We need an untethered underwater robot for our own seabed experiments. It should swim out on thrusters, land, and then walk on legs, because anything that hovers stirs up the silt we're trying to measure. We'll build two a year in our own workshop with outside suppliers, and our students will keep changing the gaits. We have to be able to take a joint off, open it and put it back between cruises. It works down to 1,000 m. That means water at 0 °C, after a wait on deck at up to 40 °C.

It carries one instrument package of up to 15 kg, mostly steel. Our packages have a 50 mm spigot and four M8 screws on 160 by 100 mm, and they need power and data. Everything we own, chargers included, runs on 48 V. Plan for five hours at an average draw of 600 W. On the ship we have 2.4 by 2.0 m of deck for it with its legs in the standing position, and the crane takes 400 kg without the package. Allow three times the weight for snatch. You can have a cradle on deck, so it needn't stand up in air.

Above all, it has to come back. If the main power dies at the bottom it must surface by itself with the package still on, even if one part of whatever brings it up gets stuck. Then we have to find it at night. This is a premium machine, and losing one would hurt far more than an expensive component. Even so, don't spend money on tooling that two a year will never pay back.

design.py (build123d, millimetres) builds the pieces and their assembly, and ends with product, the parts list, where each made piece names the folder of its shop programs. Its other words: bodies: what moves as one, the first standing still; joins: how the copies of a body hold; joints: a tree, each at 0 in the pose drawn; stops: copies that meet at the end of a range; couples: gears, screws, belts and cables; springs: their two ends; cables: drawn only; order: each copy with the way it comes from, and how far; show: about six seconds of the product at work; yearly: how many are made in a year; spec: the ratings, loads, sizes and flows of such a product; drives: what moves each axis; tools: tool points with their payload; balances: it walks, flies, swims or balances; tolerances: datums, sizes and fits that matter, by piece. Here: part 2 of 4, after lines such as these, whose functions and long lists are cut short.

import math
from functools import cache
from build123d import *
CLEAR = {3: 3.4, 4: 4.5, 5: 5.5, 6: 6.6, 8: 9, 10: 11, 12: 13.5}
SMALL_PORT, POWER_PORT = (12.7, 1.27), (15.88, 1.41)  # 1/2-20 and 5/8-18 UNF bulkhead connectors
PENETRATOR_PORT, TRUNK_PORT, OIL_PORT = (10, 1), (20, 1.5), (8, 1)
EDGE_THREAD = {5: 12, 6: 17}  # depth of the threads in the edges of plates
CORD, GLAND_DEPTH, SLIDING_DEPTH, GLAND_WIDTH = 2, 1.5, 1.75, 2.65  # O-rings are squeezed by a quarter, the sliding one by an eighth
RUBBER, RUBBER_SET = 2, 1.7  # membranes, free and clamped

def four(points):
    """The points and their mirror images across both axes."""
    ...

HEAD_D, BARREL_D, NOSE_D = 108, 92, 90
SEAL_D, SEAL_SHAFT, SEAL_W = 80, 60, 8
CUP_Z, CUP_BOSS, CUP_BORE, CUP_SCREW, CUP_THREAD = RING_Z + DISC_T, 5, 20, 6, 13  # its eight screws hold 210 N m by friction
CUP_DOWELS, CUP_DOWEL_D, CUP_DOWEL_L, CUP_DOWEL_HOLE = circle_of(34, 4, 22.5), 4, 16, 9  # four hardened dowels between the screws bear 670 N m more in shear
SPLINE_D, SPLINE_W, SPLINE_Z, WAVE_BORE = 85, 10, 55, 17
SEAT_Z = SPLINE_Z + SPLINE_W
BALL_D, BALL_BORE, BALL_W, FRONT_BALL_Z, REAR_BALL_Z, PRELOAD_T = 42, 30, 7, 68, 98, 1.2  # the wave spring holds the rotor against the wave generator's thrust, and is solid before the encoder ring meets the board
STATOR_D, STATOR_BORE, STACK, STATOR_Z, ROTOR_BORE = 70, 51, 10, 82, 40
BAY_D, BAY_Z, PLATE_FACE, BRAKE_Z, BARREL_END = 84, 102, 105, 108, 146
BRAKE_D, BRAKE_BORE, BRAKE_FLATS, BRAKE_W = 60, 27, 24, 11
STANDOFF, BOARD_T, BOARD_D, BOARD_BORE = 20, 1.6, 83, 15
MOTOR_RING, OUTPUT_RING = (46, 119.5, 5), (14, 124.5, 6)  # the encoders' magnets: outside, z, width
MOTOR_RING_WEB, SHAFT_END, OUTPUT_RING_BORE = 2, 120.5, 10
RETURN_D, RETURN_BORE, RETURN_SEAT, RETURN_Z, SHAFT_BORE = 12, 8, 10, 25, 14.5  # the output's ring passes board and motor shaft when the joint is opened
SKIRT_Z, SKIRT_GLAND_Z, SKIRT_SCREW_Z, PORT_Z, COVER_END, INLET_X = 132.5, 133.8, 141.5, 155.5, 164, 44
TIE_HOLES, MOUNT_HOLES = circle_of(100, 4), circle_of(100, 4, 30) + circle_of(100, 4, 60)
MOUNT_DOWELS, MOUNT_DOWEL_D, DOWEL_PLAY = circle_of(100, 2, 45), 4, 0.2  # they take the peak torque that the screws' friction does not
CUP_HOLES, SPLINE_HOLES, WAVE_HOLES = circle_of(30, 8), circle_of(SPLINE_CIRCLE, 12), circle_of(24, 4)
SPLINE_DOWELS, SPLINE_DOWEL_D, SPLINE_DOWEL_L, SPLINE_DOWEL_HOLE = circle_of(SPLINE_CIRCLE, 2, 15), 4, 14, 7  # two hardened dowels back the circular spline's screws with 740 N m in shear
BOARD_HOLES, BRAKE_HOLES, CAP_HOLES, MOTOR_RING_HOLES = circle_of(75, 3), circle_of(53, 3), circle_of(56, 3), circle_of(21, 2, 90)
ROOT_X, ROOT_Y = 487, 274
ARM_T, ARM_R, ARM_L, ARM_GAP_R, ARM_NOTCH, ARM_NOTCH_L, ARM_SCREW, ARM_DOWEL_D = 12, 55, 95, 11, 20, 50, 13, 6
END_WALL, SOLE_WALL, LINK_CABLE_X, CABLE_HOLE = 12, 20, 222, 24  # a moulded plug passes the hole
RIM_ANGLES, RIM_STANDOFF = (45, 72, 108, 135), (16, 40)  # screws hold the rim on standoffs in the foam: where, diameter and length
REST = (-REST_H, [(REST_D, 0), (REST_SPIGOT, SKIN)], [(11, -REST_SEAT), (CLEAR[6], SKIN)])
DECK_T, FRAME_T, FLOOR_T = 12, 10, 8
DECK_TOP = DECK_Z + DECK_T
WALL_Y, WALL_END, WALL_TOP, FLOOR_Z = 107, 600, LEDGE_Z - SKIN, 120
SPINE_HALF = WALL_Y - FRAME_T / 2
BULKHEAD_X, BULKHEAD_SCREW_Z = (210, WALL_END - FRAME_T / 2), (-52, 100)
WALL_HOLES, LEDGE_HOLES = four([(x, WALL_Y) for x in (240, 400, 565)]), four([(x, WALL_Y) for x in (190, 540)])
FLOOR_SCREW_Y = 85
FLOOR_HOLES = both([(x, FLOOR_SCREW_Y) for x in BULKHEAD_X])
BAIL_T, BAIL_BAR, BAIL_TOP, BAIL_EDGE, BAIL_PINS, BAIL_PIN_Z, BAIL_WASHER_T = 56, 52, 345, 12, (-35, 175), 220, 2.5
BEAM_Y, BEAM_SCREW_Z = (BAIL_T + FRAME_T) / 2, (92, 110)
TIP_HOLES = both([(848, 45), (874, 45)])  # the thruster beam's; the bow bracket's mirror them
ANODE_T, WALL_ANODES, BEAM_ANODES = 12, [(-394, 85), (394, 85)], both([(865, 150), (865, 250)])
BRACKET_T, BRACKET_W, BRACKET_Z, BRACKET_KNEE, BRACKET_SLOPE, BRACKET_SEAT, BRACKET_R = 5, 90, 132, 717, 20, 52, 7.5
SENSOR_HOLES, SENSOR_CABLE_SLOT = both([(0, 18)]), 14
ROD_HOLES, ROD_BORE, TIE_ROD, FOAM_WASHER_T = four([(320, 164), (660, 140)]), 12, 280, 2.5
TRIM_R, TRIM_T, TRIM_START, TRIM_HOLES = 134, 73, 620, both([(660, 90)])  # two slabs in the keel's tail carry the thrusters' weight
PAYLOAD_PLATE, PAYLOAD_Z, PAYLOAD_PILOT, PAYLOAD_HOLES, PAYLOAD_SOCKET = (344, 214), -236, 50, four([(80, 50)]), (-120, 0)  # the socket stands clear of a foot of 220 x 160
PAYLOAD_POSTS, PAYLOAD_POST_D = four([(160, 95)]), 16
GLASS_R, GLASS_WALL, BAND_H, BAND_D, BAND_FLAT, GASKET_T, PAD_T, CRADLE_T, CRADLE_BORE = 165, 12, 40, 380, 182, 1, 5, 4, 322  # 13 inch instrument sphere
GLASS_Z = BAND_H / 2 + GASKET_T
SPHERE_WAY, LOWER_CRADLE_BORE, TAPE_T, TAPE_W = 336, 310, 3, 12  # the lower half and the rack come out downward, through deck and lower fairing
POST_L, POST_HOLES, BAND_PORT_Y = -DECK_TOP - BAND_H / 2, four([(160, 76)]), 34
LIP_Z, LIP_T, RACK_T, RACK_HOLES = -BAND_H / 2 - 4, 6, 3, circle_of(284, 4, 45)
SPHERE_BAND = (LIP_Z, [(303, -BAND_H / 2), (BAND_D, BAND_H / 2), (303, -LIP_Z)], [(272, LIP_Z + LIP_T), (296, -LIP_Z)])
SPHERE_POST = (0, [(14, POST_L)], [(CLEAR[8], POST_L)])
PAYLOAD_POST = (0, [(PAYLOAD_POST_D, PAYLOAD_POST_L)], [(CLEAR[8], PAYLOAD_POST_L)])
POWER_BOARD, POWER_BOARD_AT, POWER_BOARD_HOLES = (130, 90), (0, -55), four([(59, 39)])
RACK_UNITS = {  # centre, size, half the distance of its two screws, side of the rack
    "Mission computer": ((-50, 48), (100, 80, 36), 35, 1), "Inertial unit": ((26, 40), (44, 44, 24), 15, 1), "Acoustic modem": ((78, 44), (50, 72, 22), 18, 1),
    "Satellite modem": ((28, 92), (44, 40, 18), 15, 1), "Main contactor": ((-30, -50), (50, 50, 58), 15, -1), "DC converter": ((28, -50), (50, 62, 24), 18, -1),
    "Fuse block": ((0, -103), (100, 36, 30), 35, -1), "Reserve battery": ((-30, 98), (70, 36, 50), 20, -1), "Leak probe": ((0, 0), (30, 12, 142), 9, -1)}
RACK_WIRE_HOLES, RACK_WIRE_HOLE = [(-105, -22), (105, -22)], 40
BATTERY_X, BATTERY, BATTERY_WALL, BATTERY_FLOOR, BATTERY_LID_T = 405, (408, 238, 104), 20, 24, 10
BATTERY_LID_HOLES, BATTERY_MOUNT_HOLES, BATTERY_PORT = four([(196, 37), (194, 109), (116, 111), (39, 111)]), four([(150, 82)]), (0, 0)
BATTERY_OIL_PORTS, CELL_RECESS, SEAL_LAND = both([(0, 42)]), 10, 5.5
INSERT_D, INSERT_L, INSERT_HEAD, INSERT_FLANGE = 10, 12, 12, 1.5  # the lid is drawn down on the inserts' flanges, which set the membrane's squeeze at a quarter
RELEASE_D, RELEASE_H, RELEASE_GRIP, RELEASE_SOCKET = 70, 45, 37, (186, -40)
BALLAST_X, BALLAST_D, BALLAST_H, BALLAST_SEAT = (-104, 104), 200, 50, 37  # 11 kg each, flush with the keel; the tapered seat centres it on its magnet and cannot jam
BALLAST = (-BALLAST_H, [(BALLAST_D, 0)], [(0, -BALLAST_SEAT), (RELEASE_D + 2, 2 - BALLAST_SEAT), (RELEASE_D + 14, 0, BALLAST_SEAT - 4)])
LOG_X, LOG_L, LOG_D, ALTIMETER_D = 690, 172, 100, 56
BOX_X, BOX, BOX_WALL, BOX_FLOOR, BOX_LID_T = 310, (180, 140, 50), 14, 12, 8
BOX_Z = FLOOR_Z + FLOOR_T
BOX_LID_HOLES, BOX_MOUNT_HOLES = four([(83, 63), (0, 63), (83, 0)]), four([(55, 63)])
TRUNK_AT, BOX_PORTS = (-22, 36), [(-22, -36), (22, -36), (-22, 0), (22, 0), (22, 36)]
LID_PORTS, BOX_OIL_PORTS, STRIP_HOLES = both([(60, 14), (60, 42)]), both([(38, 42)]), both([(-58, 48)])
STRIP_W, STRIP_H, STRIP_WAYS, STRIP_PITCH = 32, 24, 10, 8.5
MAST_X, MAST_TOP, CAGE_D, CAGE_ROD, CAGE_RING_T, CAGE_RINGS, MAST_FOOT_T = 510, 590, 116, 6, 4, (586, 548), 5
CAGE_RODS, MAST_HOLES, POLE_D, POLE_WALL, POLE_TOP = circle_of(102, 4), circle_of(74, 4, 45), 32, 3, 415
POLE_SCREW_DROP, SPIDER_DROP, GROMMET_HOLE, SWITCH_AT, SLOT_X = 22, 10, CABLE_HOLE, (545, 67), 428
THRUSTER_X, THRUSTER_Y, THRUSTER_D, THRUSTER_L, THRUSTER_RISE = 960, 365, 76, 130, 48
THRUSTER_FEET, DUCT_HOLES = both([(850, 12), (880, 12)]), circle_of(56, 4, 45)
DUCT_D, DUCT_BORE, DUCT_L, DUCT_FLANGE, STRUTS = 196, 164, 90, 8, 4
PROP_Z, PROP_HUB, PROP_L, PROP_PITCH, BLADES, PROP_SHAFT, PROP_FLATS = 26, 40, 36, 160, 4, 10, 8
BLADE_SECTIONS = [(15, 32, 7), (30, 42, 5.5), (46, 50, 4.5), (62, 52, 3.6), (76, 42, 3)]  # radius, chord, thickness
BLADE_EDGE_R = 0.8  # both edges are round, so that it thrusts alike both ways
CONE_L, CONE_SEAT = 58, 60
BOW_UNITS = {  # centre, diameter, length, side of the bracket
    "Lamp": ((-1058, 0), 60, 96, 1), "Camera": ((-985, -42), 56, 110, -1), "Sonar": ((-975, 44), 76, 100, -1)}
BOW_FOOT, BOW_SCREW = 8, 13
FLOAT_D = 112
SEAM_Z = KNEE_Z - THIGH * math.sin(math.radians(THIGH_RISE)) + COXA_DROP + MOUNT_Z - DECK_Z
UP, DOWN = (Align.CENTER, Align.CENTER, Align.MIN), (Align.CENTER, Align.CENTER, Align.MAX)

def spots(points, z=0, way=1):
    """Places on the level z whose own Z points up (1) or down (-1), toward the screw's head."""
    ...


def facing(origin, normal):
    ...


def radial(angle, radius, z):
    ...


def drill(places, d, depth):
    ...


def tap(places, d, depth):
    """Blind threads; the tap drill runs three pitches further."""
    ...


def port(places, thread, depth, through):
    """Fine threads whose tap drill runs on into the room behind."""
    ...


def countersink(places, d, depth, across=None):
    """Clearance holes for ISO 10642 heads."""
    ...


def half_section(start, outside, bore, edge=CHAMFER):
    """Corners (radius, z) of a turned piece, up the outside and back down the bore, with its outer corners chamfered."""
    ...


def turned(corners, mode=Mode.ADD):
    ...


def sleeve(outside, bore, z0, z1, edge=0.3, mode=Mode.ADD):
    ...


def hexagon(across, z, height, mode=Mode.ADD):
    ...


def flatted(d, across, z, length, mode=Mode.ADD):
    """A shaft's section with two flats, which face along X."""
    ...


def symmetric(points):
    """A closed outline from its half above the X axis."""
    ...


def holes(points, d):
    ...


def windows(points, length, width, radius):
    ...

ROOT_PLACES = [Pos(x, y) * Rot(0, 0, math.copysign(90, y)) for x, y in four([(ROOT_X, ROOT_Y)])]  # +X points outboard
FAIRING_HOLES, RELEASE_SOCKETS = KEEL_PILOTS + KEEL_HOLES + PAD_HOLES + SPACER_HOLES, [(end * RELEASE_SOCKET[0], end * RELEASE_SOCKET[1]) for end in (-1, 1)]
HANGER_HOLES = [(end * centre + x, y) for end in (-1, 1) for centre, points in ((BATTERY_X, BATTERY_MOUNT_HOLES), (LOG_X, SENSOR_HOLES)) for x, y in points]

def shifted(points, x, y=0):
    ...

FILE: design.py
def make_deck():
    """It runs out to the roots' axes, so that each leg's moment enters its full width, and it backs the lower fairing's floor."""
    lobe = ARM_R + 3
    quarter = [(ROOT_X + lobe, ROOT_Y), (700, 232), (775, 180), (795, 66), (886, 60)]
    with BuildPart() as deck:
        with BuildSketch():
            Polygon(*symmetric([(-x, y) for x, y in quarter[::-1]] + quarter)[::-1], align=None)
            with Locations(*ROOT_PLACES):
                Circle(lobe)
                holes([(0, 0)], BARREL_D + 0.4)
                with Locations((-BARREL_D / 2, 0)):
                    SlotOverall(ARM_NOTCH_L, ARM_NOTCH, mode=Mode.SUBTRACT)
                holes(MOUNT_HOLES, 4)
                holes(MOUNT_DOWELS, MOUNT_DOWEL_D + DOWEL_PLAY)
            holes([(0, 0)], SPHERE_WAY)
            windows(four([(BATTERY_X, 0)]), 340, 130, 25)
            holes(four([(LOG_X + 66, 0), (188, 0)]), CABLE_HOLE)
            holes(FAIRING_HOLES, 6)
            holes(POST_HOLES + PAYLOAD_POSTS + TRIM_HOLES, 8)
            holes(RELEASE_SOCKETS, SMALL_PORT[0])
            holes(ROD_HOLES, 10)
            holes(HANGER_HOLES, CLEAR[6])
        extrude(amount=DECK_T)
        countersink(spots(WALL_HOLES, 0, -1), 6, DECK_T)
    return deck.part


WALL_SCREW_HOLES = [(end * x, z) for end in (-1, 1) for x in BULKHEAD_X for z in BULKHEAD_SCREW_Z]
WALL_EDGE_SPOTS = ([facing((x, DECK_TOP, FRAME_T / 2), (0, -1, 0)) for x, _ in WALL_HOLES[::2]]
                   + [facing((x, WALL_TOP, FRAME_T / 2), (0, 1, 0)) for x, _ in LEDGE_HOLES[::2]])


def make_spine_wall():
    """Drawn flat: Y is the hull's height."""
    with BuildPart() as wall:
        with BuildSketch() as side:
            with Locations((0, DECK_TOP)):
                Rectangle(2 * WALL_END, WALL_TOP - DECK_TOP, align=(Align.CENTER, Align.MIN))
            windows([(0, 0)], 336, 176, 8)
            holes([(0, GLASS_Z)], 274)
            windows([(end * x, 28) for end in (-1, 1) for x in (300, ROOT_X)], 134, 152, 20)
            holes(WALL_SCREW_HOLES, CLEAR[5])
            holes(WALL_ANODES, 6)
        extrude(amount=FRAME_T)
        tap(WALL_EDGE_SPOTS, 6, EDGE_THREAD[6])
    return wall.part


BEAM_HOLES = [(s * BEAM_Y, z) for s in (-1, 1) for z in BEAM_SCREW_Z]
BULKHEAD_EDGE_SPOTS = ([facing((s * SPINE_HALF, z, FRAME_T / 2), (s, 0, 0)) for s in (-1, 1) for z in BULKHEAD_SCREW_Z]
                       + [facing((s * FLOOR_SCREW_Y, FLOOR_Z, FRAME_T / 2), (0, 1, 0)) for s in (-1, 1)])


def make_bulkhead():
    with BuildPart() as bulkhead:
        with BuildSketch():
            with Locations((0, DECK_TOP)):
                Rectangle(2 * SPINE_HALF, FLOOR_Z - DECK_TOP, align=(Align.CENTER, Align.MIN))
            windows([(0, 10)], 150, 116, 20)
            holes(BEAM_HOLES, CLEAR[6])
        extrude(amount=FRAME_T)
        tap(BULKHEAD_EDGE_SPOTS, 5, EDGE_THREAD[5])
    return bulkhead.part


def make_bay_floor():
    start = BULKHEAD_X[0] - FRAME_T / 2
    with BuildPart() as floor:
        with BuildSketch():
            with Locations((start + 0.5, 0)):
                Rectangle(WALL_END - start - 1, 2 * SPINE_HALF - 1, align=(Align.MIN, Align.CENTER))
            windows([(BOX_X, 0)], 84, 110, 12)
            windows([(SLOT_X, 0)], 26, 160, 12)
            holes(FLOOR_HOLES + shifted(BOX_MOUNT_HOLES, BOX_X), CLEAR[5])
            holes(shifted(MAST_HOLES, MAST_X), 5)
            holes([(MAST_X, 0)], 40)
            holes([SWITCH_AT], POWER_PORT[0])
            holes(shifted(BATTERY_MOUNT_HOLES, BATTERY_X), 12)  # the key reaches the battery's screws here
        extrude(amount=FLOOR_T)
    return floor.part


BEAM_END = BULKHEAD_X[0] - FRAME_T / 2
BEAM_EDGE_SPOTS = [facing((s * BEAM_END, z, FRAME_T / 2), (s, 0, 0)) for s in (-1, 1) for z in BEAM_SCREW_Z]


def make_lifting_beam():
    """Two of them bridge the sphere from bulkhead to bulkhead. Drawn flat: Y is the hull's height."""
    end, foot, under, top = BEAM_END, 82, 194, BAIL_PIN_Z + 22
    with BuildPart() as beam:
        with BuildSketch() as side:
            half = [(end, top), (end, foot), (end - 32, foot), (end - 45, 140), (90, under)]
            Polygon(*half, *((-x, z) for x, z in reversed(half)), align=None)
            fillet(side.vertices().group_by(Axis.Y)[-1], 20)
            holes([(x, BAIL_PIN_Z) for x in BAIL_PINS], CLEAR[12])
        extrude(amount=FRAME_T, dir=(0, 0, 1))
        tap(BEAM_EDGE_SPOTS, 6, EDGE_THREAD[6])
    return beam.part


def make_lifting_bail():
    """The red arch that takes the crane's hook. Drawn flat: Y is the hull's height."""
    middle, span, rise = sum(BAIL_PINS) / 2, BAIL_PINS[1] - BAIL_PINS[0], BAIL_TOP - BAIL_PIN_Z
    with BuildPart() as bail:
        with BuildSketch() as side:
            with Locations((middle, BAIL_PIN_Z)):
                Rectangle(span + BAIL_BAR, rise, align=(Align.CENTER, Align.MIN))
                Rectangle(span - BAIL_BAR, rise - BAIL_BAR, align=(Align.CENTER, Align.MIN), mode=Mode.SUBTRACT)
            fillet(side.vertices().group_by(Axis.Y)[1], 20)
            with Locations(*((x, BAIL_PIN_Z) for x in BAIL_PINS)):
                Circle(BAIL_BAR / 2)
        extrude(amount=BAIL_T)
        fillet([e for face in bail.faces().filter_by(Plane.XY) for e in face.edges()], BAIL_EDGE)
        drill(spots([(x, BAIL_PIN_Z) for x in BAIL_PINS], BAIL_T), CLEAR[12], BAIL_T)
    return bail.part


SENSOR_SEAT = Pos(BRACKET_KNEE, 0, BRACKET_Z) * Rot(0, BRACKET_SLOPE, 0) * Pos(BRACKET_SEAT, 0, 0)
BRACKET_FOOT, BRACKET_TIP = 80, 34
BRACKET_FOOT_SPOTS = [facing((WALL_END, y, z), (-1, 0, 0)) for y, z in BEAM_HOLES]


def make_sensor_bracket():
    """Holds the antenna, or the depth sensor, square to the deck's slope."""
    slope, run = math.radians(BRACKET_SLOPE), BRACKET_SEAT + BRACKET_TIP
    tip = Vector(BRACKET_KNEE + run * math.cos(slope), BRACKET_Z - run * math.sin(slope))
    under = tip - Vector(math.sin(slope), math.cos(slope)) * BRACKET_T
    outer = [(WALL_END, BRACKET_Z), (BRACKET_KNEE, BRACKET_Z)]
    inner = [(BRACKET_KNEE - BRACKET_T * math.tan(slope / 2), BRACKET_Z - BRACKET_T), (WALL_END + BRACKET_T, BRACKET_Z - BRACKET_T)]
    with BuildPart() as bracket:
        with BuildSketch(Plane.XZ) as side:
            Polygon((WALL_END, BRACKET_FOOT), *outer, tuple(tip)[:2], tuple(under)[:2], *inner, (WALL_END + BRACKET_T, BRACKET_FOOT), align=None)
            for corners, radius in ((outer, BRACKET_R + BRACKET_T), (inner, BRACKET_R)):
                fillet([side.vertices().sort_by_distance(c)[0] for c in corners], radius)
        extrude(amount=BRACKET_W / 2, both=True)
        drill(BRACKET_FOOT_SPOTS, CLEAR[6], BRACKET_T)
        drill([SENSOR_SEAT * p for p in spots(SENSOR_HOLES)], CLEAR[6], BRACKET_T)
        with BuildSketch(SENSOR_SEAT):  # open at the tip, so that a lead with a plug goes in sideways
            with Locations((BRACKET_TIP / 2, 0)):
                SlotCenterToCenter(BRACKET_TIP, SENSOR_CABLE_SLOT)
        extrude(amount=-BRACKET_T, mode=Mode.SUBTRACT)
    return bracket.part


THRUSTER_HOLES = shifted(THRUSTER_FEET, 0, THRUSTER_Y) + shifted(THRUSTER_FEET, 0, -THRUSTER_Y)


def make_thruster_beam():
    with BuildPart() as beam:
        with BuildSketch():
            with Locations((BEAM_ANODES[0][0], 0)):
                RectangleRounded(62, 2 * THRUSTER_Y + 60, 15)
            holes(TIP_HOLES + THRUSTER_HOLES, CLEAR[6])
            holes(BEAM_ANODES, 6)
        extrude(amount=FRAME_T)
    return beam.part


def bow_holes(name):
    return shifted([(-BOW_SCREW, 0), (BOW_SCREW, 0)], *BOW_UNITS[name][0])


def make_bow_bracket():
    with BuildPart() as bracket:
        with BuildSketch() as plan:
            Polygon(*symmetric([(-834, 62), (-1010, 62), (-1088, 20)]), align=None)
            fillet(plan.vertices(), 12)
            holes([(-x, y) for x, y in TIP_HOLES] + [p for name in BOW_UNITS for p in bow_holes(name)], CLEAR[6])
            windows([(-920, 0)], 50, 60, 15)
        extrude(amount=FRAME_T, dir=(0, 0, 1))
    return bracket.part


def make_cradle_pad():
    """The robot lies on four of them in its cradle, with keel and legs hanging free."""
    with BuildPart() as pad:
        turned(half_section(*REST, edge=1))
    return pad.part


def make_payload_plate():
    with BuildPart() as plate:
        with BuildSketch():
            RectangleRounded(*PAYLOAD_PLATE, 12)
            holes([(0, 0)], PAYLOAD_PILOT)
            holes(PAYLOAD_HOLES, 8)
            holes(PAYLOAD_POSTS, CLEAR[8])
            holes([PAYLOAD_SOCKET], SMALL_PORT[0])
            windows(four([(135, 42)]), 40, 46, 15)
        extrude(amount=FRAME_T)
    return plate.part


def make_payload_post():
    with BuildPart() as post:
        turned(half_section(*PAYLOAD_POST))
    return post.part


# ---------------------------------------------------------------- pressure sphere

BAND_PORTS = [facing((end * BAND_FLAT, y, 0), (end, 0, 0)) for end in (-1, 1) for y in (-BAND_PORT_Y, BAND_PORT_Y)]
VACUUM_PORT, ANTENNA_PORT = (facing((end * BAND_FLAT, 0, 0), (end, 0, 0)) for end in (-1, 1))


def make_sphere_band():
    """The connector band between the two glass halves."""
    with BuildPart() as band:
        turned(half_section(*SPHERE_BAND))
        Box(2 * BAND_FLAT, 2 * BAND_D, 2 * BAND_H, mode=Mode.INTERSECT)
        drill(spots(POST_HOLES, BAND_H / 2), CLEAR[8], BAND_H)
        drill(spots(RACK_HOLES, LIP_Z, -1), 4, LIP_T)
        port(BAND_PORTS, POWER_PORT, 16, 44)
        port([VACUUM_PORT], OIL_PORT, 10, 44)
        port([ANTENNA_PORT], SMALL_PORT, 12, 44)
    return band.part


def flat_ring(outside, bore, thickness, points=(), d=0):
    with BuildPart() as ring:
        with BuildSketch():
            Circle(outside / 2)
            holes([(0, 0)], bore)
            if points:
                holes(points, d)
        extrude(amount=thickness)
    return ring.part


def make_sphere_gasket():
    """A hard ring that beds the glass's ground edge, at 75 MPa. It stands back from the rim, so that the tape which seals is pressed into the gap."""
    return flat_ring(2 * GLASS_R - 1, 2 * (GLASS_R - GLASS_WALL) - 2, GASKET_T)


def make_sphere_pad():
    return flat_ring(CRADLE_BORE + 14, CRADLE_BORE - 9, PAD_T)


def make_sphere_cradle():
    return flat_ring(BAND_D, CRADLE_BORE, CRADLE_T, POST_HOLES, CLEAR[8])


def make_lower_pad():
    return flat_ring(SPHERE_WAY - 4, LOWER_CRADLE_BORE - 5, PAD_T)


def make_lower_cradle():
    """Screwed under the deck by the payload plate's posts."""
    with BuildPart() as cradle:
        with BuildSketch():
            Circle(SPHERE_WAY / 2)
            for x, y in PAYLOAD_POSTS[:2]:
                SlotCenterToCenter(2 * math.hypot(x, y), 24, rotation=math.degrees(math.atan2(y, x)))
            holes([(0, 0)], LOWER_CRADLE_BORE)
            holes(PAYLOAD_POSTS, CLEAR[8])
        extrude(amount=CRADLE_T)
    return cradle.part


def make_sphere_post():
    with BuildPart() as post:
        turned(half_section(*SPHERE_POST))
    return post.part


def rack_holes(name):
    centre, _, half, _ = RACK_UNITS[name]
    return shifted([(-half, 0), (half, 0)], *centre)


def make_rack_plate():
    with BuildPart() as plate:
        with BuildSketch():
            Circle(147)
            holes(RACK_HOLES + [p for name in RACK_UNITS for p in rack_holes(name)], CLEAR[4])
            holes(shifted(POWER_BOARD_HOLES, *POWER_BOARD_AT), 3)
            holes(RACK_WIRE_HOLES, RACK_WIRE_HOLE)
        extrude(amount=RACK_T)
    return plate.part


def make_power_board():
    with BuildPart() as board:
        with BuildSketch():
            RectangleRounded(*POWER_BOARD, 4)
            holes(POWER_BOARD_HOLES, 3.2)
        extrude(amount=BOARD_T)
    return board.part


# ---------------------------------------------------------------- batteries, ballast and junction boxes: oil-filled under a rubber membrane

def tub(size, wall, floor):
    """An open box that hangs down from z = 0."""
    with BuildSketch() as outside:
        RectangleRounded(*size[:2], 8)
    extrude(outside.sketch, -size[2])
    with BuildSketch() as inside:
        RectangleRounded(size[0] - 2 * wall, size[1] - 2 * wall, 12)
    extrude(inside.sketch, floor - size[2], mode=Mode.SUBTRACT)


FLOOR_INSERTS = spots([(x, 0) for x in BALLAST_X], INSERT_FLANGE - BATTERY[2], -1)


def make_battery_case():
    with BuildPart() as case:
        tub(BATTERY, BATTERY_WALL, BATTERY_FLOOR)
        tap(spots(BATTERY_LID_HOLES) + FLOOR_INSERTS, INSERT_D, INSERT_L + 0.5)
        drill([p * Pos(0, 0, INSERT_FLANGE) for p in FLOOR_INSERTS], INSERT_HEAD + 1, INSERT_FLANGE)
    return case.part


def membrane(outline, screws, ports, thread, oil_ports):
    """It is bonded to its lid, which seals it round the ports."""
    with BuildPart() as sheet:
        with BuildSketch():
            RectangleRounded(*outline)
            if screws:
                holes(screws, CLEAR[5])
            holes(ports, math.ceil(thread[0]))
            holes(oil_ports, OIL_PORT[0])
        extrude(amount=RUBBER)
    return sheet.part


def make_battery_membrane():
    """It ends inside the screws, so that only a narrow land is squeezed."""
    inset = 2 * (BATTERY_WALL - SEAL_LAND)
    return membrane((BATTERY[0] - inset, BATTERY[1] - inset, 12 + SEAL_LAND), [], [BATTERY_PORT], POWER_PORT, BATTERY_OIL_PORTS)


def make_battery_lid():
    with BuildPart() as lid:
        with BuildSketch():
            RectangleRounded(*BATTERY[:2], 8)
            windows(four([(100, 0)]), 130, 126, 25)  # the sea presses on the membrane here
            holes(BATTERY_MOUNT_HOLES, 6)
            holes([BATTERY_PORT], POWER_PORT[0])
            holes(BATTERY_OIL_PORTS, OIL_PORT[0])
        extrude(amount=BATTERY_LID_T)
        countersink(spots(BATTERY_LID_HOLES, BATTERY_LID_T), 6, BATTERY_LID_T)
    return lid.part


def make_drop_weight():
    with BuildPart() as weight:
        turned(half_section(*BALLAST, edge=2))
    return weight.part


def make_junction_box():
    with BuildPart() as box:
        tub(BOX, BOX_WALL, BOX_FLOOR)
        tap(spots(BOX_LID_HOLES), 5, 12)
        tap(spots(BOX_MOUNT_HOLES, -BOX[2], -1), 5, 11)
        drill(spots(BOX_PORTS, -BOX[2], -1), PENETRATOR_PORT[0], BOX_FLOOR)
        drill(spots([TRUNK_AT], -BOX[2], -1), TRUNK_PORT[0], BOX_FLOOR)
        tap(spots(STRIP_HOLES, BOX_FLOOR - BOX[2]), 4, 7)
    return box.part


def make_junction_membrane():
    return membrane((*BOX[:2], 8), BOX_LID_HOLES, LID_PORTS, SMALL_PORT, BOX_OIL_PORTS)


def make_junction_lid():
    with BuildPart() as lid:
        with BuildSketch():
            RectangleRounded(*BOX[:2], 8)
            windows([(-27, 0)], 96, 110, 10)
            holes(BOX_OIL_PORTS, OIL_PORT[0])
            holes(BOX_LID_HOLES, CLEAR[5])
            holes(LID_PORTS, SMALL_PORT[0])
        extrude(amount=BOX_LID_T)
    return lid.part


# ---------------------------------------------------------------- mast

MAST_Z = BOX_Z + MAST_FOOT_T


def make_mast_foot():
    with BuildPart() as foot:
        with BuildSketch():
            Circle(CAGE_D / 2)
            holes([(0, 0)], GROMMET_HOLE)
            holes(MAST_HOLES, CLEAR[5])
        extrude(amount=MAST_FOOT_T)
    return foot.part


POLE_SCREW = radial(0, POLE_D / 2, POLE_TOP - MAST_Z - POLE_SCREW_DROP)


def make_mast_pole():
    with BuildPart() as pole:
        sleeve(POLE_D, POLE_D - 2 * POLE_WALL, 0, POLE_TOP - MAST_Z, 0)
        drill([POLE_SCREW], CLEAR[4], POLE_WALL + 1)
    return pole.part


def make_cage_rod():
    with BuildPart() as rod:
        Cylinder(CAGE_ROD / 2, MAST_TOP - MAST_Z, align=UP)
    return rod.part


def make_cage_ring():
    return flat_ring(CAGE_D, 88, CAGE_RING_T, CAGE_RODS, CAGE_ROD + 0.4)


def make_cage_spider():
    """The cage's lowest ring, which braces the rods on the pole."""
    with BuildPart() as spider:
        with BuildSketch():
            Circle(CAGE_D / 2)
            holes([(0, 0)], POLE_D + 0.4)
            holes(CAGE_RODS, CAGE_ROD + 0.4)
            holes(MAST_HOLES, 30)
        extrude(amount=CAGE_RING_T)
    return spider.part


# ---------------------------------------------------------------- thrusters: Z runs aft from the motor's rear face

def make_thruster_duct():
    """An accelerating nozzle on four struts."""
    bore, outside = DUCT_BORE / 2, DUCT_D / 2
    with BuildPart() as duct:
        with BuildSketch(Plane.XZ):
            with BuildLine():
                Polyline((bore + 9, 0), (outside - 2, 0), (outside, 3), (outside, 10), (bore + 6, DUCT_L), (bore + 3, DUCT_L), (bore, 60), (bore, 24))
                ThreePointArc((bore, 24), (bore + 2.3, 11.2), (bore + 9, 0))
            make_face()
        revolve(axis=Axis.Z)
        sleeve(THRUSTER_D, 24, 0, DUCT_FLANGE, 0)
        with PolarLocations(THRUSTER_D / 2 - 4, STRUTS):
            Box(bore + 11 - THRUSTER_D / 2 + 4, 6, 20, align=(Align.MIN, Align.CENTER, Align.MIN))
        drill(spots(DUCT_HOLES, DUCT_FLANGE), CLEAR[5], DUCT_FLANGE)
    return duct.part


def blade_section(chord, thickness):
    """Two arched flanks that run tangent into the two round edges."""
    nose, crest = chord / 2 - BLADE_EDGE_R, thickness / 2
    flank = (nose**2 + crest**2 - BLADE_EDGE_R**2) / (2 * (crest - BLADE_EDGE_R))
    x, y, _ = Vector(nose, 0) + Vector(nose, flank - crest).normalized() * BLADE_EDGE_R
    with BuildSketch() as section:
        with BuildLine():
            for s in (1, -1):
                ThreePointArc((s * x, -s * y), (s * chord / 2, 0), (s * x, s * y))
                ThreePointArc((s * x, s * y), (0, s * crest), (-s * x, s * y))
        make_face()
    return section.face()


def make_left_propeller():
    sections = []
    for radius, chord, thickness in BLADE_SECTIONS:
        place = Plane.YZ.offset(radius) * Pos(0, PROP_L / 2) * Rot(0, 0, -math.degrees(math.atan(PROP_PITCH / (2 * math.pi * radius))))
        sections.append(place * blade_section(chord, thickness))
    with BuildPart() as blade:
        loft(sections)
    with BuildPart() as screw:
        Cylinder(PROP_HUB / 2, PROP_L, align=UP)
        with PolarLocations(0, BLADES):
            add(blade.part)
        flatted(PROP_SHAFT + 0.3, PROP_FLATS + 0.3, 0, PROP_L, Mode.SUBTRACT)
    return screw.part


def make_right_propeller():
    left = make_left_propeller()
    with BuildPart() as screw:
        mirror(left, Plane.XZ)
    return screw.part


def make_nose_cone():
    with BuildPart() as cone:
        with BuildSketch(Plane.XZ):
            Ellipse(THRUSTER_D / 2, CONE_L)
            Rectangle(THRUSTER_D, CONE_L - 1.5, align=(Align.MIN, Align.MIN), mode=Mode.INTERSECT)
        revolve(axis=Axis.Z)
        turned([(0, 0), (CONE_SEAT / 2 + 0.15, 0), (CONE_SEAT / 2 + 0.15, 12), (3, 48), (3, CONE_L), (0, CONE_L)], Mode.SUBTRACT)  # floods through its tip
    return cone.part


# ---------------------------------------------------------------- bought parts

KEY = {3: 2.5, 4: 3, 5: 4, 6: 5, 8: 6, 10: 8, 12: 10}
CAP_HEAD = {3: 5.5, 4: 7, 5: 8.5, 6: 10, 8: 13, 10: 16, 12: 18}
NUT = {6: (10, 5.2, 7), 8: (13, 6.8, 9.2), 10: (16, 8.4, 11.4), 12: (18, 10.8, 14.4)}  # ISO 7040: across flats, hexagon's height, height


@cache
def make_screw(standard, d, length):
    """ISO 4762 cap, ISO 7380 button or ISO 10642 countersunk screw."""
    r, tip = d / 2, [(0, -length), (0.38 * d, -length), (d / 2, 0.12 * d - length)]
    button = (1.9 if d < 6 else 1.75) * r
    head, top, key = {
        "ISO4762": ([(r, 0), (CAP_HEAD[d] / 2, 0), (CAP_HEAD[d] / 2, d)], d, KEY[d]),
        "ISO7380": ([(r, 0), (button, 0), (button, 0.1 * d), (0.76 * button, 0.38 * d), (0.45 * d, 0.55 * d)], 0.55 * d, 0.64 * d),
        "ISO10642": ([(r, -0.62 * d), (1.12 * d, 0)], 0, 0.64 * d)}[standard]
    with BuildPart() as screw:
        turned([*tip, *head, (0, top)])
        hexagon(key, top, -0.4 * d, Mode.SUBTRACT)
    return screw.part


def make_ring(outside, bore, width, edge=0.3):
    """Washers, magnet rings, pins and rods."""
    with BuildPart() as ring:
        sleeve(outside, bore, 0, width, edge)
    return ring.part


BALL_LAND, BALL_TRACK = 34, 32.6  # the rotor bearing's inner ring, and the bottom of its raceway


def make_rotor_bearing_outer_ring():
    """Its balls are drawn as one band that runs in the inner ring's raceway."""
    with BuildPart() as ring:
        sleeve(BALL_D, (BALL_D + BALL_LAND) / 2, 0, BALL_W, 0.4)
        sleeve(BALL_D - 2, BALL_LAND + 0.4, 0.6, BALL_W - 0.6, 0)
        sleeve(BALL_D - 2, BALL_TRACK + 0.06, 2.03, BALL_W - 2.03, 0)
    return ring.part


def make_rotor_bearing_inner_ring():
    with BuildPart() as ring:
        sleeve(BALL_LAND, BALL_BORE, 0, BALL_W)
        sleeve(BALL_D, BALL_TRACK, 2, BALL_W - 2, 0, Mode.SUBTRACT)
    return ring.part


CROSSED_ROLLER_BEARING_D = 50  # bore
CROSSED_ROLLER_BEARING_OD = 80  # outer diameter
CROSSED_ROLLER_BEARING_B = 13  # width
CROSSED_ROLLER_BEARING_PITCH = 64.3  # rollers' circle
CROSSED_ROLLER_BEARING_ROLLER = 4.9  # roller diameter, about
CROSSED_ROLLER_BEARING_SEAM = 80  # diameter at which the split shows


def make_crossed_roller_bearing_outer_ring():
    p, h, c = CROSSED_ROLLER_BEARING_PITCH / 2, CROSSED_ROLLER_BEARING_ROLLER * 0.707, CROSSED_ROLLER_BEARING_B / 2
    with BuildPart() as ring:
        with BuildSketch(Plane.XZ):
            with BuildLine():  # the V is the rollers' track
                Polyline((p + 0.25, 0), (CROSSED_ROLLER_BEARING_OD / 2, 0), (CROSSED_ROLLER_BEARING_OD / 2, CROSSED_ROLLER_BEARING_B), (p + 0.25, CROSSED_ROLLER_BEARING_B), (p + 0.25, c + h), (p + 0.25 + h, c), (p + 0.25, c - h), close=True)
            make_face()
        revolve(axis=Axis.Z)
        chamfer(ring.edges().filter_by(GeomType.CIRCLE).group_by(SortBy.RADIUS)[-1], CROSSED_ROLLER_BEARING_B * 0.05)
        with BuildSketch(Plane.XZ):  # the seam, if this is the split ring
            with Locations((CROSSED_ROLLER_BEARING_SEAM / 2, c)):
                Rectangle(0.8, CROSSED_ROLLER_BEARING_B * 0.04)
        revolve(axis=Axis.Z, mode=Mode.SUBTRACT)
    return ring.part


def make_crossed_roller_bearing_inner_ring():
    p, h, c = CROSSED_ROLLER_BEARING_PITCH / 2, CROSSED_ROLLER_BEARING_ROLLER * 0.707, CROSSED_ROLLER_BEARING_B / 2
    with BuildPart() as ring:
        with BuildSketch(Plane.XZ):
            with BuildLine():  # the row of crossed rollers is drawn as one ridge on this ring
                Polyline((CROSSED_ROLLER_BEARING_D / 2, 0), (p - 0.25, 0), (p - 0.25, c - h), (p, c - h), (p + h, c), (p, c + h), (p - 0.25, c + h), (p - 0.25, CROSSED_ROLLER_BEARING_B), (CROSSED_ROLLER_BEARING_D / 2, CROSSED_ROLLER_BEARING_B), close=True)
            make_face()
        revolve(axis=Axis.Z)
        chamfer(ring.edges().filter_by(GeomType.CIRCLE).group_by(SortBy.RADIUS)[0], CROSSED_ROLLER_BEARING_B * 0.05)
        with BuildSketch(Plane.XZ):  # the seam, if this is the split ring
            with Locations((CROSSED_ROLLER_BEARING_SEAM / 2, c)):
                Rectangle(0.8, CROSSED_ROLLER_BEARING_B * 0.04)
        revolve(axis=Axis.Z, mode=Mode.SUBTRACT)
    return ring.part


def make_nut(d):
    across, flats, height = NUT[d]
    r = across / 2
    with BuildPart() as nut:
        turned([(d / 2, 0), (r, 0), (1.16 * r, 0.125 * r), (1.16 * r, flats - 0.125 * r), (r, flats), (0.94 * r, flats), (0.8 * r, height), (d / 2, height)])
        hexagon(across, 0, height, Mode.INTERSECT)
    return nut.part


def make_tie_rod():
    with BuildPart() as rod:
        turned([(0, 0), (5, 0), (5, 0.6 - TIE_ROD), (4.4, -TIE_ROD), (0, -TIE_ROD)])
    return rod.part


LOAD_RING_T = 22


def make_load_ring():
    """It swivels on its bush under the bolt's head, and its link folds toward the pull."""
    with BuildPart() as ring:
        Cylinder(17, LOAD_RING_T, align=UP)
        with Locations((0, 36, LOAD_RING_T / 2)):
            Torus(23, 5.5)
        drill(spots([(0, 0)], LOAD_RING_T), CLEAR[12], LOAD_RING_T)
    return ring.part

def make_threaded_insert():
    with BuildPart() as bush:
        turned(half_section(-INSERT_L, [(INSERT_D, 0), (INSERT_HEAD, INSERT_FLANGE)], [(6, INSERT_FLANGE)], math.inf))
    return bush.part


def make_rim_standoff():
    with BuildPart() as standoff:
        sleeve(RIM_STANDOFF[0] - 0.1, 0, -RIM_STANDOFF[1], 0)
        drill(spots([(0, 0)]), 6, 16)
    return standoff.part


def make_seam_tape():
    """Pressed into the corner between band and glass, where the sea drives it tighter."""
    with BuildPart() as tape:
        turned([(GLASS_R, 0), (GLASS_R + TAPE_T + 1, 0), (GLASS_R + TAPE_T - 1, TAPE_W), (GLASS_R - 0.3, TAPE_W), (GLASS_R, TAPE_W / 2)])
    return tape.part


def make_rack_grommet():
    r = RACK_WIRE_HOLE / 2
    with BuildPart() as grommet:
        turned([(r - 2, -2), (r + 3, -2), (r + 3, 0), (r, 0), (r, RACK_T), (r + 0.7, RACK_T), (r - 1, RACK_T + 3), (r - 2, RACK_T + 3)])
    return grommet.part


def make_o_ring(bore):
    with BuildPart() as ring:
        Torus((bore + CORD) / 2, CORD / 2)
    return ring.part


def make_shaft_seal():
    r, outside = SEAL_SHAFT / 2, SEAL_D / 2
    with BuildPart() as seal:
        turned([(r + 1, 0), (outside, 0), (outside, SEAL_W - 0.6), (outside - 0.6, SEAL_W), (outside - 2, SEAL_W), (outside - 2, 2), (r + 3, 2), (r + 3, 7), (r + 1, 7), (r, 6), (r, 5), (r + 1, 3)])
    return seal.part


def make_circular_spline():
    with BuildPart() as ring:
        sleeve(SPLINE_D, 63.6, 0, SPLINE_W, 0.8)
        drill(spots(SPLINE_HOLES, SPLINE_W), CLEAR[4], SPLINE_W)
        drill(spots(SPLINE_DOWELS, SPLINE_W), SPLINE_DOWEL_D + DOWEL_PLAY, SPLINE_W)
    return ring.part


def make_flexspline():
    top = SEAT_Z - CUP_Z
    with BuildPart() as cup:
        turned([(CUP_BORE / 2, 0), (20, 0), (20, 0.8), (28.5, 0.8), (31.2, 3.5), (31.2, top - SPLINE_W - 1), (31.6, top - SPLINE_W), (31.6, top), (30.4, top), (30.4, 3.9), (28.1, 1.6), (20, 1.6), (20, CUP_BOSS), (CUP_BORE / 2, CUP_BOSS)])
        drill(spots(CUP_HOLES, CUP_BOSS), CLEAR[CUP_SCREW], CUP_BOSS)
        drill(spots(CUP_DOWELS, CUP_BOSS), CUP_DOWEL_D, CUP_BOSS)
    return cup.part


def make_wave_generator():
    with BuildPart() as plug:
        sleeve(60.4, WAVE_BORE, 0, SPLINE_W)
        for z in (0, SPLINE_W - 2):
            sleeve(56, 48, z, z + 2, 0, Mode.SUBTRACT)  # between the races of its thin bearing
        drill(spots(WAVE_HOLES, SPLINE_W), CLEAR[3], SPLINE_W)
    return plug.part


def make_stator():
    with BuildPart() as stator:
        sleeve(STATOR_D, STATOR_BORE, 0, STACK, 0.2)
        sleeve(STATOR_D - 4.4, STATOR_BORE + 2.6, -5, STACK + 5, 1.5)  # end windings
    return stator.part


def make_brake_body():
    with BuildPart() as body:
        sleeve(BRAKE_D, 38, 0, BRAKE_W)
        sleeve(47, 30, 6.5, 9.5, 0, Mode.SUBTRACT)
        drill(spots(BRAKE_HOLES, BRAKE_W), CLEAR[3], BRAKE_W)
    return body.part


def make_brake_disc():
    with BuildPart() as disc:
        sleeve(35, 0, 1, MOTOR_RING[1] - BRAKE_Z - 0.1)
        sleeve(46, 30, 6.7, 9.3, 0)
        flatted(BRAKE_BORE, BRAKE_FLATS, 0, BRAKE_W + 1, Mode.SUBTRACT)
    return disc.part


def make_motor_encoder_ring():
    """Its poles lie on the rim's face, so their field has died away at the output's sensor. Its hub pilots on the shaft and keeps the brake's disc."""
    outside, z, width = MOTOR_RING
    with BuildPart() as ring:
        turned(half_section(z, [(outside, z + width)], [(BRAKE_BORE, SHAFT_END), (SHAFT_BORE, SHAFT_END + MOTOR_RING_WEB), (30, z + width)], 0.3))
        drill(spots(MOTOR_RING_HOLES, SHAFT_END + MOTOR_RING_WEB), CLEAR[3], MOTOR_RING_WEB)
    return ring.part


def make_standoff():
    with BuildPart() as standoff:
        hexagon(5.5, 0, STANDOFF)
        Cylinder(1.5, 8, align=DOWN)
        drill(spots([(0, 0)], STANDOFF), 3, 8)
    return standoff.part


def make_oil_plug():
    """The oil valves have no head, so that a module passes its yoke's eyes. They stay in, sealed and locked in the thread."""
    with BuildPart() as plug:
        Cylinder(OIL_PORT[0] / 2, 8, align=DOWN)
        hexagon(4, 0, -4, Mode.SUBTRACT)
    return plug.part


VACUUM_COLLAR, VACUUM_COLLAR_T = 12, 3  # DIN 908; the sea presses the collar and its seal onto the band's flat


def make_vacuum_plug():
    with BuildPart() as plug:
        Cylinder(OIL_PORT[0] / 2, 8, align=DOWN)
        Cylinder(VACUUM_COLLAR / 2, VACUUM_COLLAR_T, align=UP)
        hexagon(4, VACUUM_COLLAR_T, -4, Mode.SUBTRACT)
    return plug.part


SMALL_SOCKET, POWER_SOCKET = (SMALL_PORT[0], 10, 16, 6, 12, 16), (POWER_PORT[0], 14, 22, 8, 16, 26)  # thread, its length, hexagon, its height, barrel, its top
PLUG_AXIS, PLUG_TAIL, POWER_PLUG_END = 17.5, 22, 56
PLUG_GRIP = 0.975  # a rubber plug's bore, as a share of its socket


def make_socket(thread, length, across, height, barrel, top):
    with BuildPart() as socket:
        Cylinder(thread / 2, length, align=DOWN)
        hexagon(across, 0, height)
        Cylinder(barrel / 2, top, align=UP)
    return socket.part


def make_angle_plug():
    with BuildPart() as plug:
        sleeve(17, 0, SMALL_SOCKET[3], 24, 1)
        with Locations((0, 0, PLUG_AXIS)):
            Cylinder(5.5, PLUG_TAIL, rotation=(0, 90, 0), align=UP)
        Cylinder(PLUG_GRIP * SMALL_SOCKET[4] / 2, SMALL_SOCKET[5], align=UP, mode=Mode.SUBTRACT)
    return plug.part


def make_socket_cap():
    with BuildPart() as cap:
        sleeve(17, 0, SMALL_SOCKET[3], 20, 1)
        Cylinder(PLUG_GRIP * SMALL_SOCKET[4] / 2, SMALL_SOCKET[5], align=UP, mode=Mode.SUBTRACT)
    return cap.part


def make_power_plug():
    bore, mouth, floor = PLUG_GRIP * POWER_SOCKET[4] / 2, POWER_SOCKET[3], POWER_SOCKET[5]
    with BuildPart() as plug:
        turned([(bore, mouth), (13, mouth), (13, 34), (8, POWER_PLUG_END), (0, POWER_PLUG_END), (0, floor), (bore, floor)])
    return plug.part


PENETRATOR, TRUNK_PENETRATOR, CHARGING_SOCKET = (PENETRATOR_PORT[0], 14, 15, 6, 13, 18), (TRUNK_PORT[0], 14, 27, 8, 22, 26), (POWER_PORT[0], 10, 22, 6, 16, 40)


def make_charging_socket():
    """Its lead plugs on underneath, once it is screwed in."""
    with BuildPart() as socket:
        add(make_socket(*CHARGING_SOCKET))
        Cylinder(SMALL_SOCKET[4] / 2, CHARGING_SOCKET[1] + SMALL_SOCKET[5] - SMALL_SOCKET[3], align=DOWN)
    return socket.part


def make_hemisphere():
    with BuildPart() as glass:
        Sphere(GLASS_R, arc_size1=0, align=None)
        Sphere(GLASS_R - GLASS_WALL, mode=Mode.SUBTRACT)
    return glass.part


def make_rack_unit(name):
    _, size, half, _ = RACK_UNITS[name]
    with BuildPart() as unit:
        Box(*size, align=UP)
        chamfer(unit.edges().filter_by(Axis.Z), 2)
        drill(spots([(-half, 0), (half, 0)], 0, -1), 4, 9)
    return unit.part


CELLS = (BATTERY[0] - 2 * BATTERY_WALL - 1, BATTERY[1] - 2 * BATTERY_WALL - 1, BATTERY[2] - BATTERY_FLOOR - 0.2)


def make_cell_block():
    with BuildPart() as block:
        with BuildSketch():
            RectangleRounded(*CELLS[:2], 13)
        extrude(amount=CELLS[2])
        with BuildSketch(Plane.XY.offset(CELLS[2])):  # the lid bears on the rim, and the membrane dips inside it
            RectangleRounded(CELLS[0] - 30, CELLS[1] - 40, 13)
        extrude(amount=-CELL_RECESS, mode=Mode.SUBTRACT)
    return block.part


def make_release_magnet():
    with BuildPart() as magnet:
        sleeve(RELEASE_D, CLEAR[6], -RELEASE_H, 0, 1)
        sleeve(56, 32, -RELEASE_H, 0.5 - RELEASE_H, 0, Mode.SUBTRACT)  # the potted coil
        drill(spots([(0, 0)], -RELEASE_H, -1), 11, RELEASE_H - RELEASE_GRIP)
    return magnet.part


def make_terminal_strip():
    """One way for the trunk and one for each branch; a way has a tier each for fuse, return and two signal pairs."""
    with BuildPart() as strip:
        Box(22, 106, 6, align=UP)
        with GridLocations(0, STRIP_PITCH, 1, STRIP_WAYS):
            Box(STRIP_W, STRIP_PITCH - 0.5, STRIP_H, align=UP)
        drill(spots(shifted(STRIP_HOLES, -STRIP_HOLES[0][0]), 6), CLEAR[4], 6)
    return strip.part


def make_sensor(steps):
    """A round instrument that stands on two M6 screws."""
    with BuildPart() as sensor:
        turned(half_section(0, steps, [(0, steps[-1][1])], 2))
        drill(spots(SENSOR_HOLES, 0, -1), 6, 14)
    return sensor.part


def make_transducer():
    with BuildPart() as transducer:
        turned(half_section(0, [(100, MAST_FOOT_T), (62, 34)], [(0, 34)], 1))
        with Locations((0, 0, 34)):
            Sphere(28, arc_size1=0, align=None)
        drill(spots(MAST_HOLES, MAST_FOOT_T), CLEAR[5], MAST_FOOT_T)
    return transducer.part


def make_stop_switch():
    with BuildPart() as switch:
        turned(half_section(-10, [(POWER_PORT[0], 0), (22, 34), (12, 42), (32, 54)], [(0, 54)], 1))
    return switch.part


BEACON_L, LENS_L, BEACON_SPIGOT = 92, 58, POLE_D - 2 * POLE_WALL - 0.6
BEACON_SCREW = radial(0, BEACON_SPIGOT / 2, -POLE_SCREW_DROP)


def make_beacon():
    with BuildPart() as beacon:
        turned(half_section(-2 * POLE_SCREW_DROP, [(BEACON_SPIGOT, 0), (58, BEACON_L)], [(0, BEACON_L)], 1.5))
        drill([BEACON_SCREW], 4, 10)
    return beacon.part


def make_beacon_lens():
    with BuildPart() as lens:
        Cylinder(28, LENS_L, align=UP)
        fillet(lens.edges().sort_by(Axis.Z)[-1], 22)
    return lens.part


def make_bow_unit(name):
    """A housing that looks along -X from a foot with two M6 threads."""
    _, d, length, _ = BOW_UNITS[name]
    with BuildPart() as unit:
        with Locations((0, 0, d / 2 + BOW_FOOT)):
            Cylinder(d / 2, length, rotation=(0, 90, 0))
        chamfer(unit.edges().filter_by(GeomType.CIRCLE), 3)
        Box(44, 22, BOW_FOOT + 6, align=UP)
        drill([facing((-length / 2, 0, d / 2 + BOW_FOOT), (-1, 0, 0))], d - 12, 4)
        drill(spots([(-BOW_SCREW, 0), (BOW_SCREW, 0)], 0, -1), 6, 12)
    return unit.part


THRUSTER_FOOT_SPOTS = [facing((THRUSTER_RISE, y, x - THRUSTER_X), (1, 0, 0)) for x, y in THRUSTER_FEET]


def make_thruster_motor():
    """Its foot faces +X."""
    with BuildPart() as motor:
        turned(half_section(-THRUSTER_L - 10, [(CONE_SEAT, -THRUSTER_L), (THRUSTER_D, 0)], [(0, -30), (14.1, 0)]))
        with Locations((THRUSTER_RISE, 0, BEAM_ANODES[0][0] - THRUSTER_X)):
            Box(22, 42, 52, align=(Align.MAX, Align.CENTER, Align.CENTER))
        drill(THRUSTER_FOOT_SPOTS, 6, 12)
        drill(spots(DUCT_HOLES), 5, 10)
    return motor.part


def make_thruster_shaft():
    with BuildPart() as shaft:
        sleeve(14, 0, -29.9, PROP_Z, 0)
        flatted(PROP_SHAFT, PROP_FLATS, PROP_Z, PROP_L - 1)
        sleeve(8, 0, PROP_Z, PROP_Z + PROP_L + 13, 0)
    return shaft.part


def make_grommet():
    with BuildPart() as grommet:
        r = GROMMET_HOLE / 2
        turned([(4, -2), (r + 3, -2), (r + 3, 0), (r, 0), (r, MAST_FOOT_T), (r + 0.7, MAST_FOOT_T), (r - 2, MAST_FOOT_T + 4), (4, MAST_FOOT_T + 4)])
    return grommet.part


def make_anode():
    with BuildPart() as anode:
        turned([(CLEAR[6] / 2, 0), (22, 0), (19, ANODE_T), (CLEAR[6] / 2, ANODE_T)])
    return anode.part


def make_float():
    with BuildPart() as ball:
        Sphere(FLOAT_D / 2)
        Hole(6)
    return ball.part


# ---------------------------------------------------------------- where each copy stands, and in what order it goes in

COPIES, BODIES, SCREWS, ROOT_PLUGS = {}, {"hull": []}, {}, {}
GROUPS, JOINS, JOINTS, STOPS, SPRINGS, DRIVES, COUPLES, CABLES = ([] for _ in range(8))
HULL = Pos(0, 0, SEAM_Z) * Rot(0, 0, -90)
ENDS = {"fore": HULL * Rot(0, 0, 180), "aft": HULL}  # +X points to that end
FLIP = Rot(180, 0, 0)
CAP, BUTTON, SUNK = "ISO4762", "ISO7380", "ISO10642"
SCREW_KINDS = {CAP: "Cap screw", BUTTON: "Button screw", SUNK: "Countersunk screw"}


def point(frame, p=(0, 0, 0)):
    return [round(v, 3) for v in (frame * Pos(*p)).position]


def heading(frame, v=(0, 0, 1)):
    return [round(c, 6) + 0 for c in (frame * Pos(*v)).position - frame.position]


def put(name, body, *places):
    first = len(COPIES.setdefault(name, []))
    COPIES[name] += places
    names = [f"{name}-{first + k + 1}" for k in range(len(places))]
    BODIES.setdefault(body, []).extend(names)
    return names


def step(names, frame, *moves):
    """These copies go in together; the moves, in that frame, take them out again."""
    if len(moves) > 1:
        return [{"put": names, "path": [heading(frame, m) for m in moves]}]
    return [{"put": names, "from": heading(frame, Vector(moves[0]).normalized()), "travel": Vector(moves[0]).length}] if moves else [{"put": names}]


def fit(name, body, frame, places, *moves):
    """Places copies in a frame. A number for moves: they come from that far along Z."""
    places = places if isinstance(places, list) else [places]
    return step(put(name, body, *(frame * p for p in places)), frame, *((0, 0, m) if isinstance(m, (int, float)) else m for m in moves))


def insert(name, body, frame, places, travel, *aside):
    """Copies that each come along their own Z."""
    ways = {}
    for p in places:
        ways.setdefault(tuple(round(c, 4) for c in heading(p, (0, 0, travel))), []).append(p)
    return [s for way, alike in ways.items() for s in fit(name, body, frame, alike, way, *aside)]


def screws(standard, d, length, body, frame, places, *aside, travel=None, kind=None):
    name = f"{kind or SCREW_KINDS[standard]} M{d}x{length}"
    SCREWS[name] = (standard, d, length)
    return insert(name, body, frame, places, travel or length + 2, *aside)


def group(name, *steps):
    GROUPS.append({"group": name, "steps": [s for some in steps for s in some]})
    return ["@" + name]


def last(name):
    return f"{name}-{len(COPIES[name])}"


def join(a, b, how, count=1):
    """The last copies of a, with the last one of b."""
    JOINS.extend([f"{a}-{len(COPIES[a]) - k}", last(b), how] for k in range(count))


def level(z):
    return Pos(0, 0, z)


def cable(d, finish, *runs):
    """Each run is a body, a frame and points (x, y, z), with their heading (x, y, z, u, v, w) where it matters."""
    stops = [(body, point(frame, p[:3]), p[3:] and heading(frame, Vector(p[3:]).normalized())) for body, frame, points in runs for p in points]
    places = [Vector(p) for _, p, _ in stops]
    smooth = lambda k: ((places[min(k + 1, len(places) - 1)] - places[k]).normalized() if k + 1 < len(places) else Vector()) + ((places[k] - places[k - 1]).normalized() if k else Vector())
    CABLES.append({"d": d, "finish": finish, "through": [[body, p, way or [round(c, 3) for c in smooth(k).normalized()]] for k, (body, p, way) in enumerate(stops)]})


# The leads in a joint have slack, so that they are plugged in with the board, or the cover, held clear of the barrel
INLET_LOOP = [(INLET_X - 10, 0, PORT_Z, -1, 0, 0), (22, 0, PORT_Z, -1, 0, 0), (11, -7, 157), (-2, -15, 159.5, -1, 0, 0), (-17, 0, 159.5, 0, 1, 0), (-9, 15, 156), (0, 24, 146)]
MOTOR_LOOP = [(-30, 0, STATOR_Z + STACK + 5, -0.6, 0, 1), (-35, 2, 106), (-34.5, 12, 110, 0.3, 1, 0), (-30, 21, 116.5, 0, 0, 1), (-34.5, 11, 121.5, -0.3, -1, 0)]
BRAKE_LOOP = [(30, 6, 113, 1, 0.6, 0), (33, 15, 111), (25, 26, 110), (17, 32, 114)]
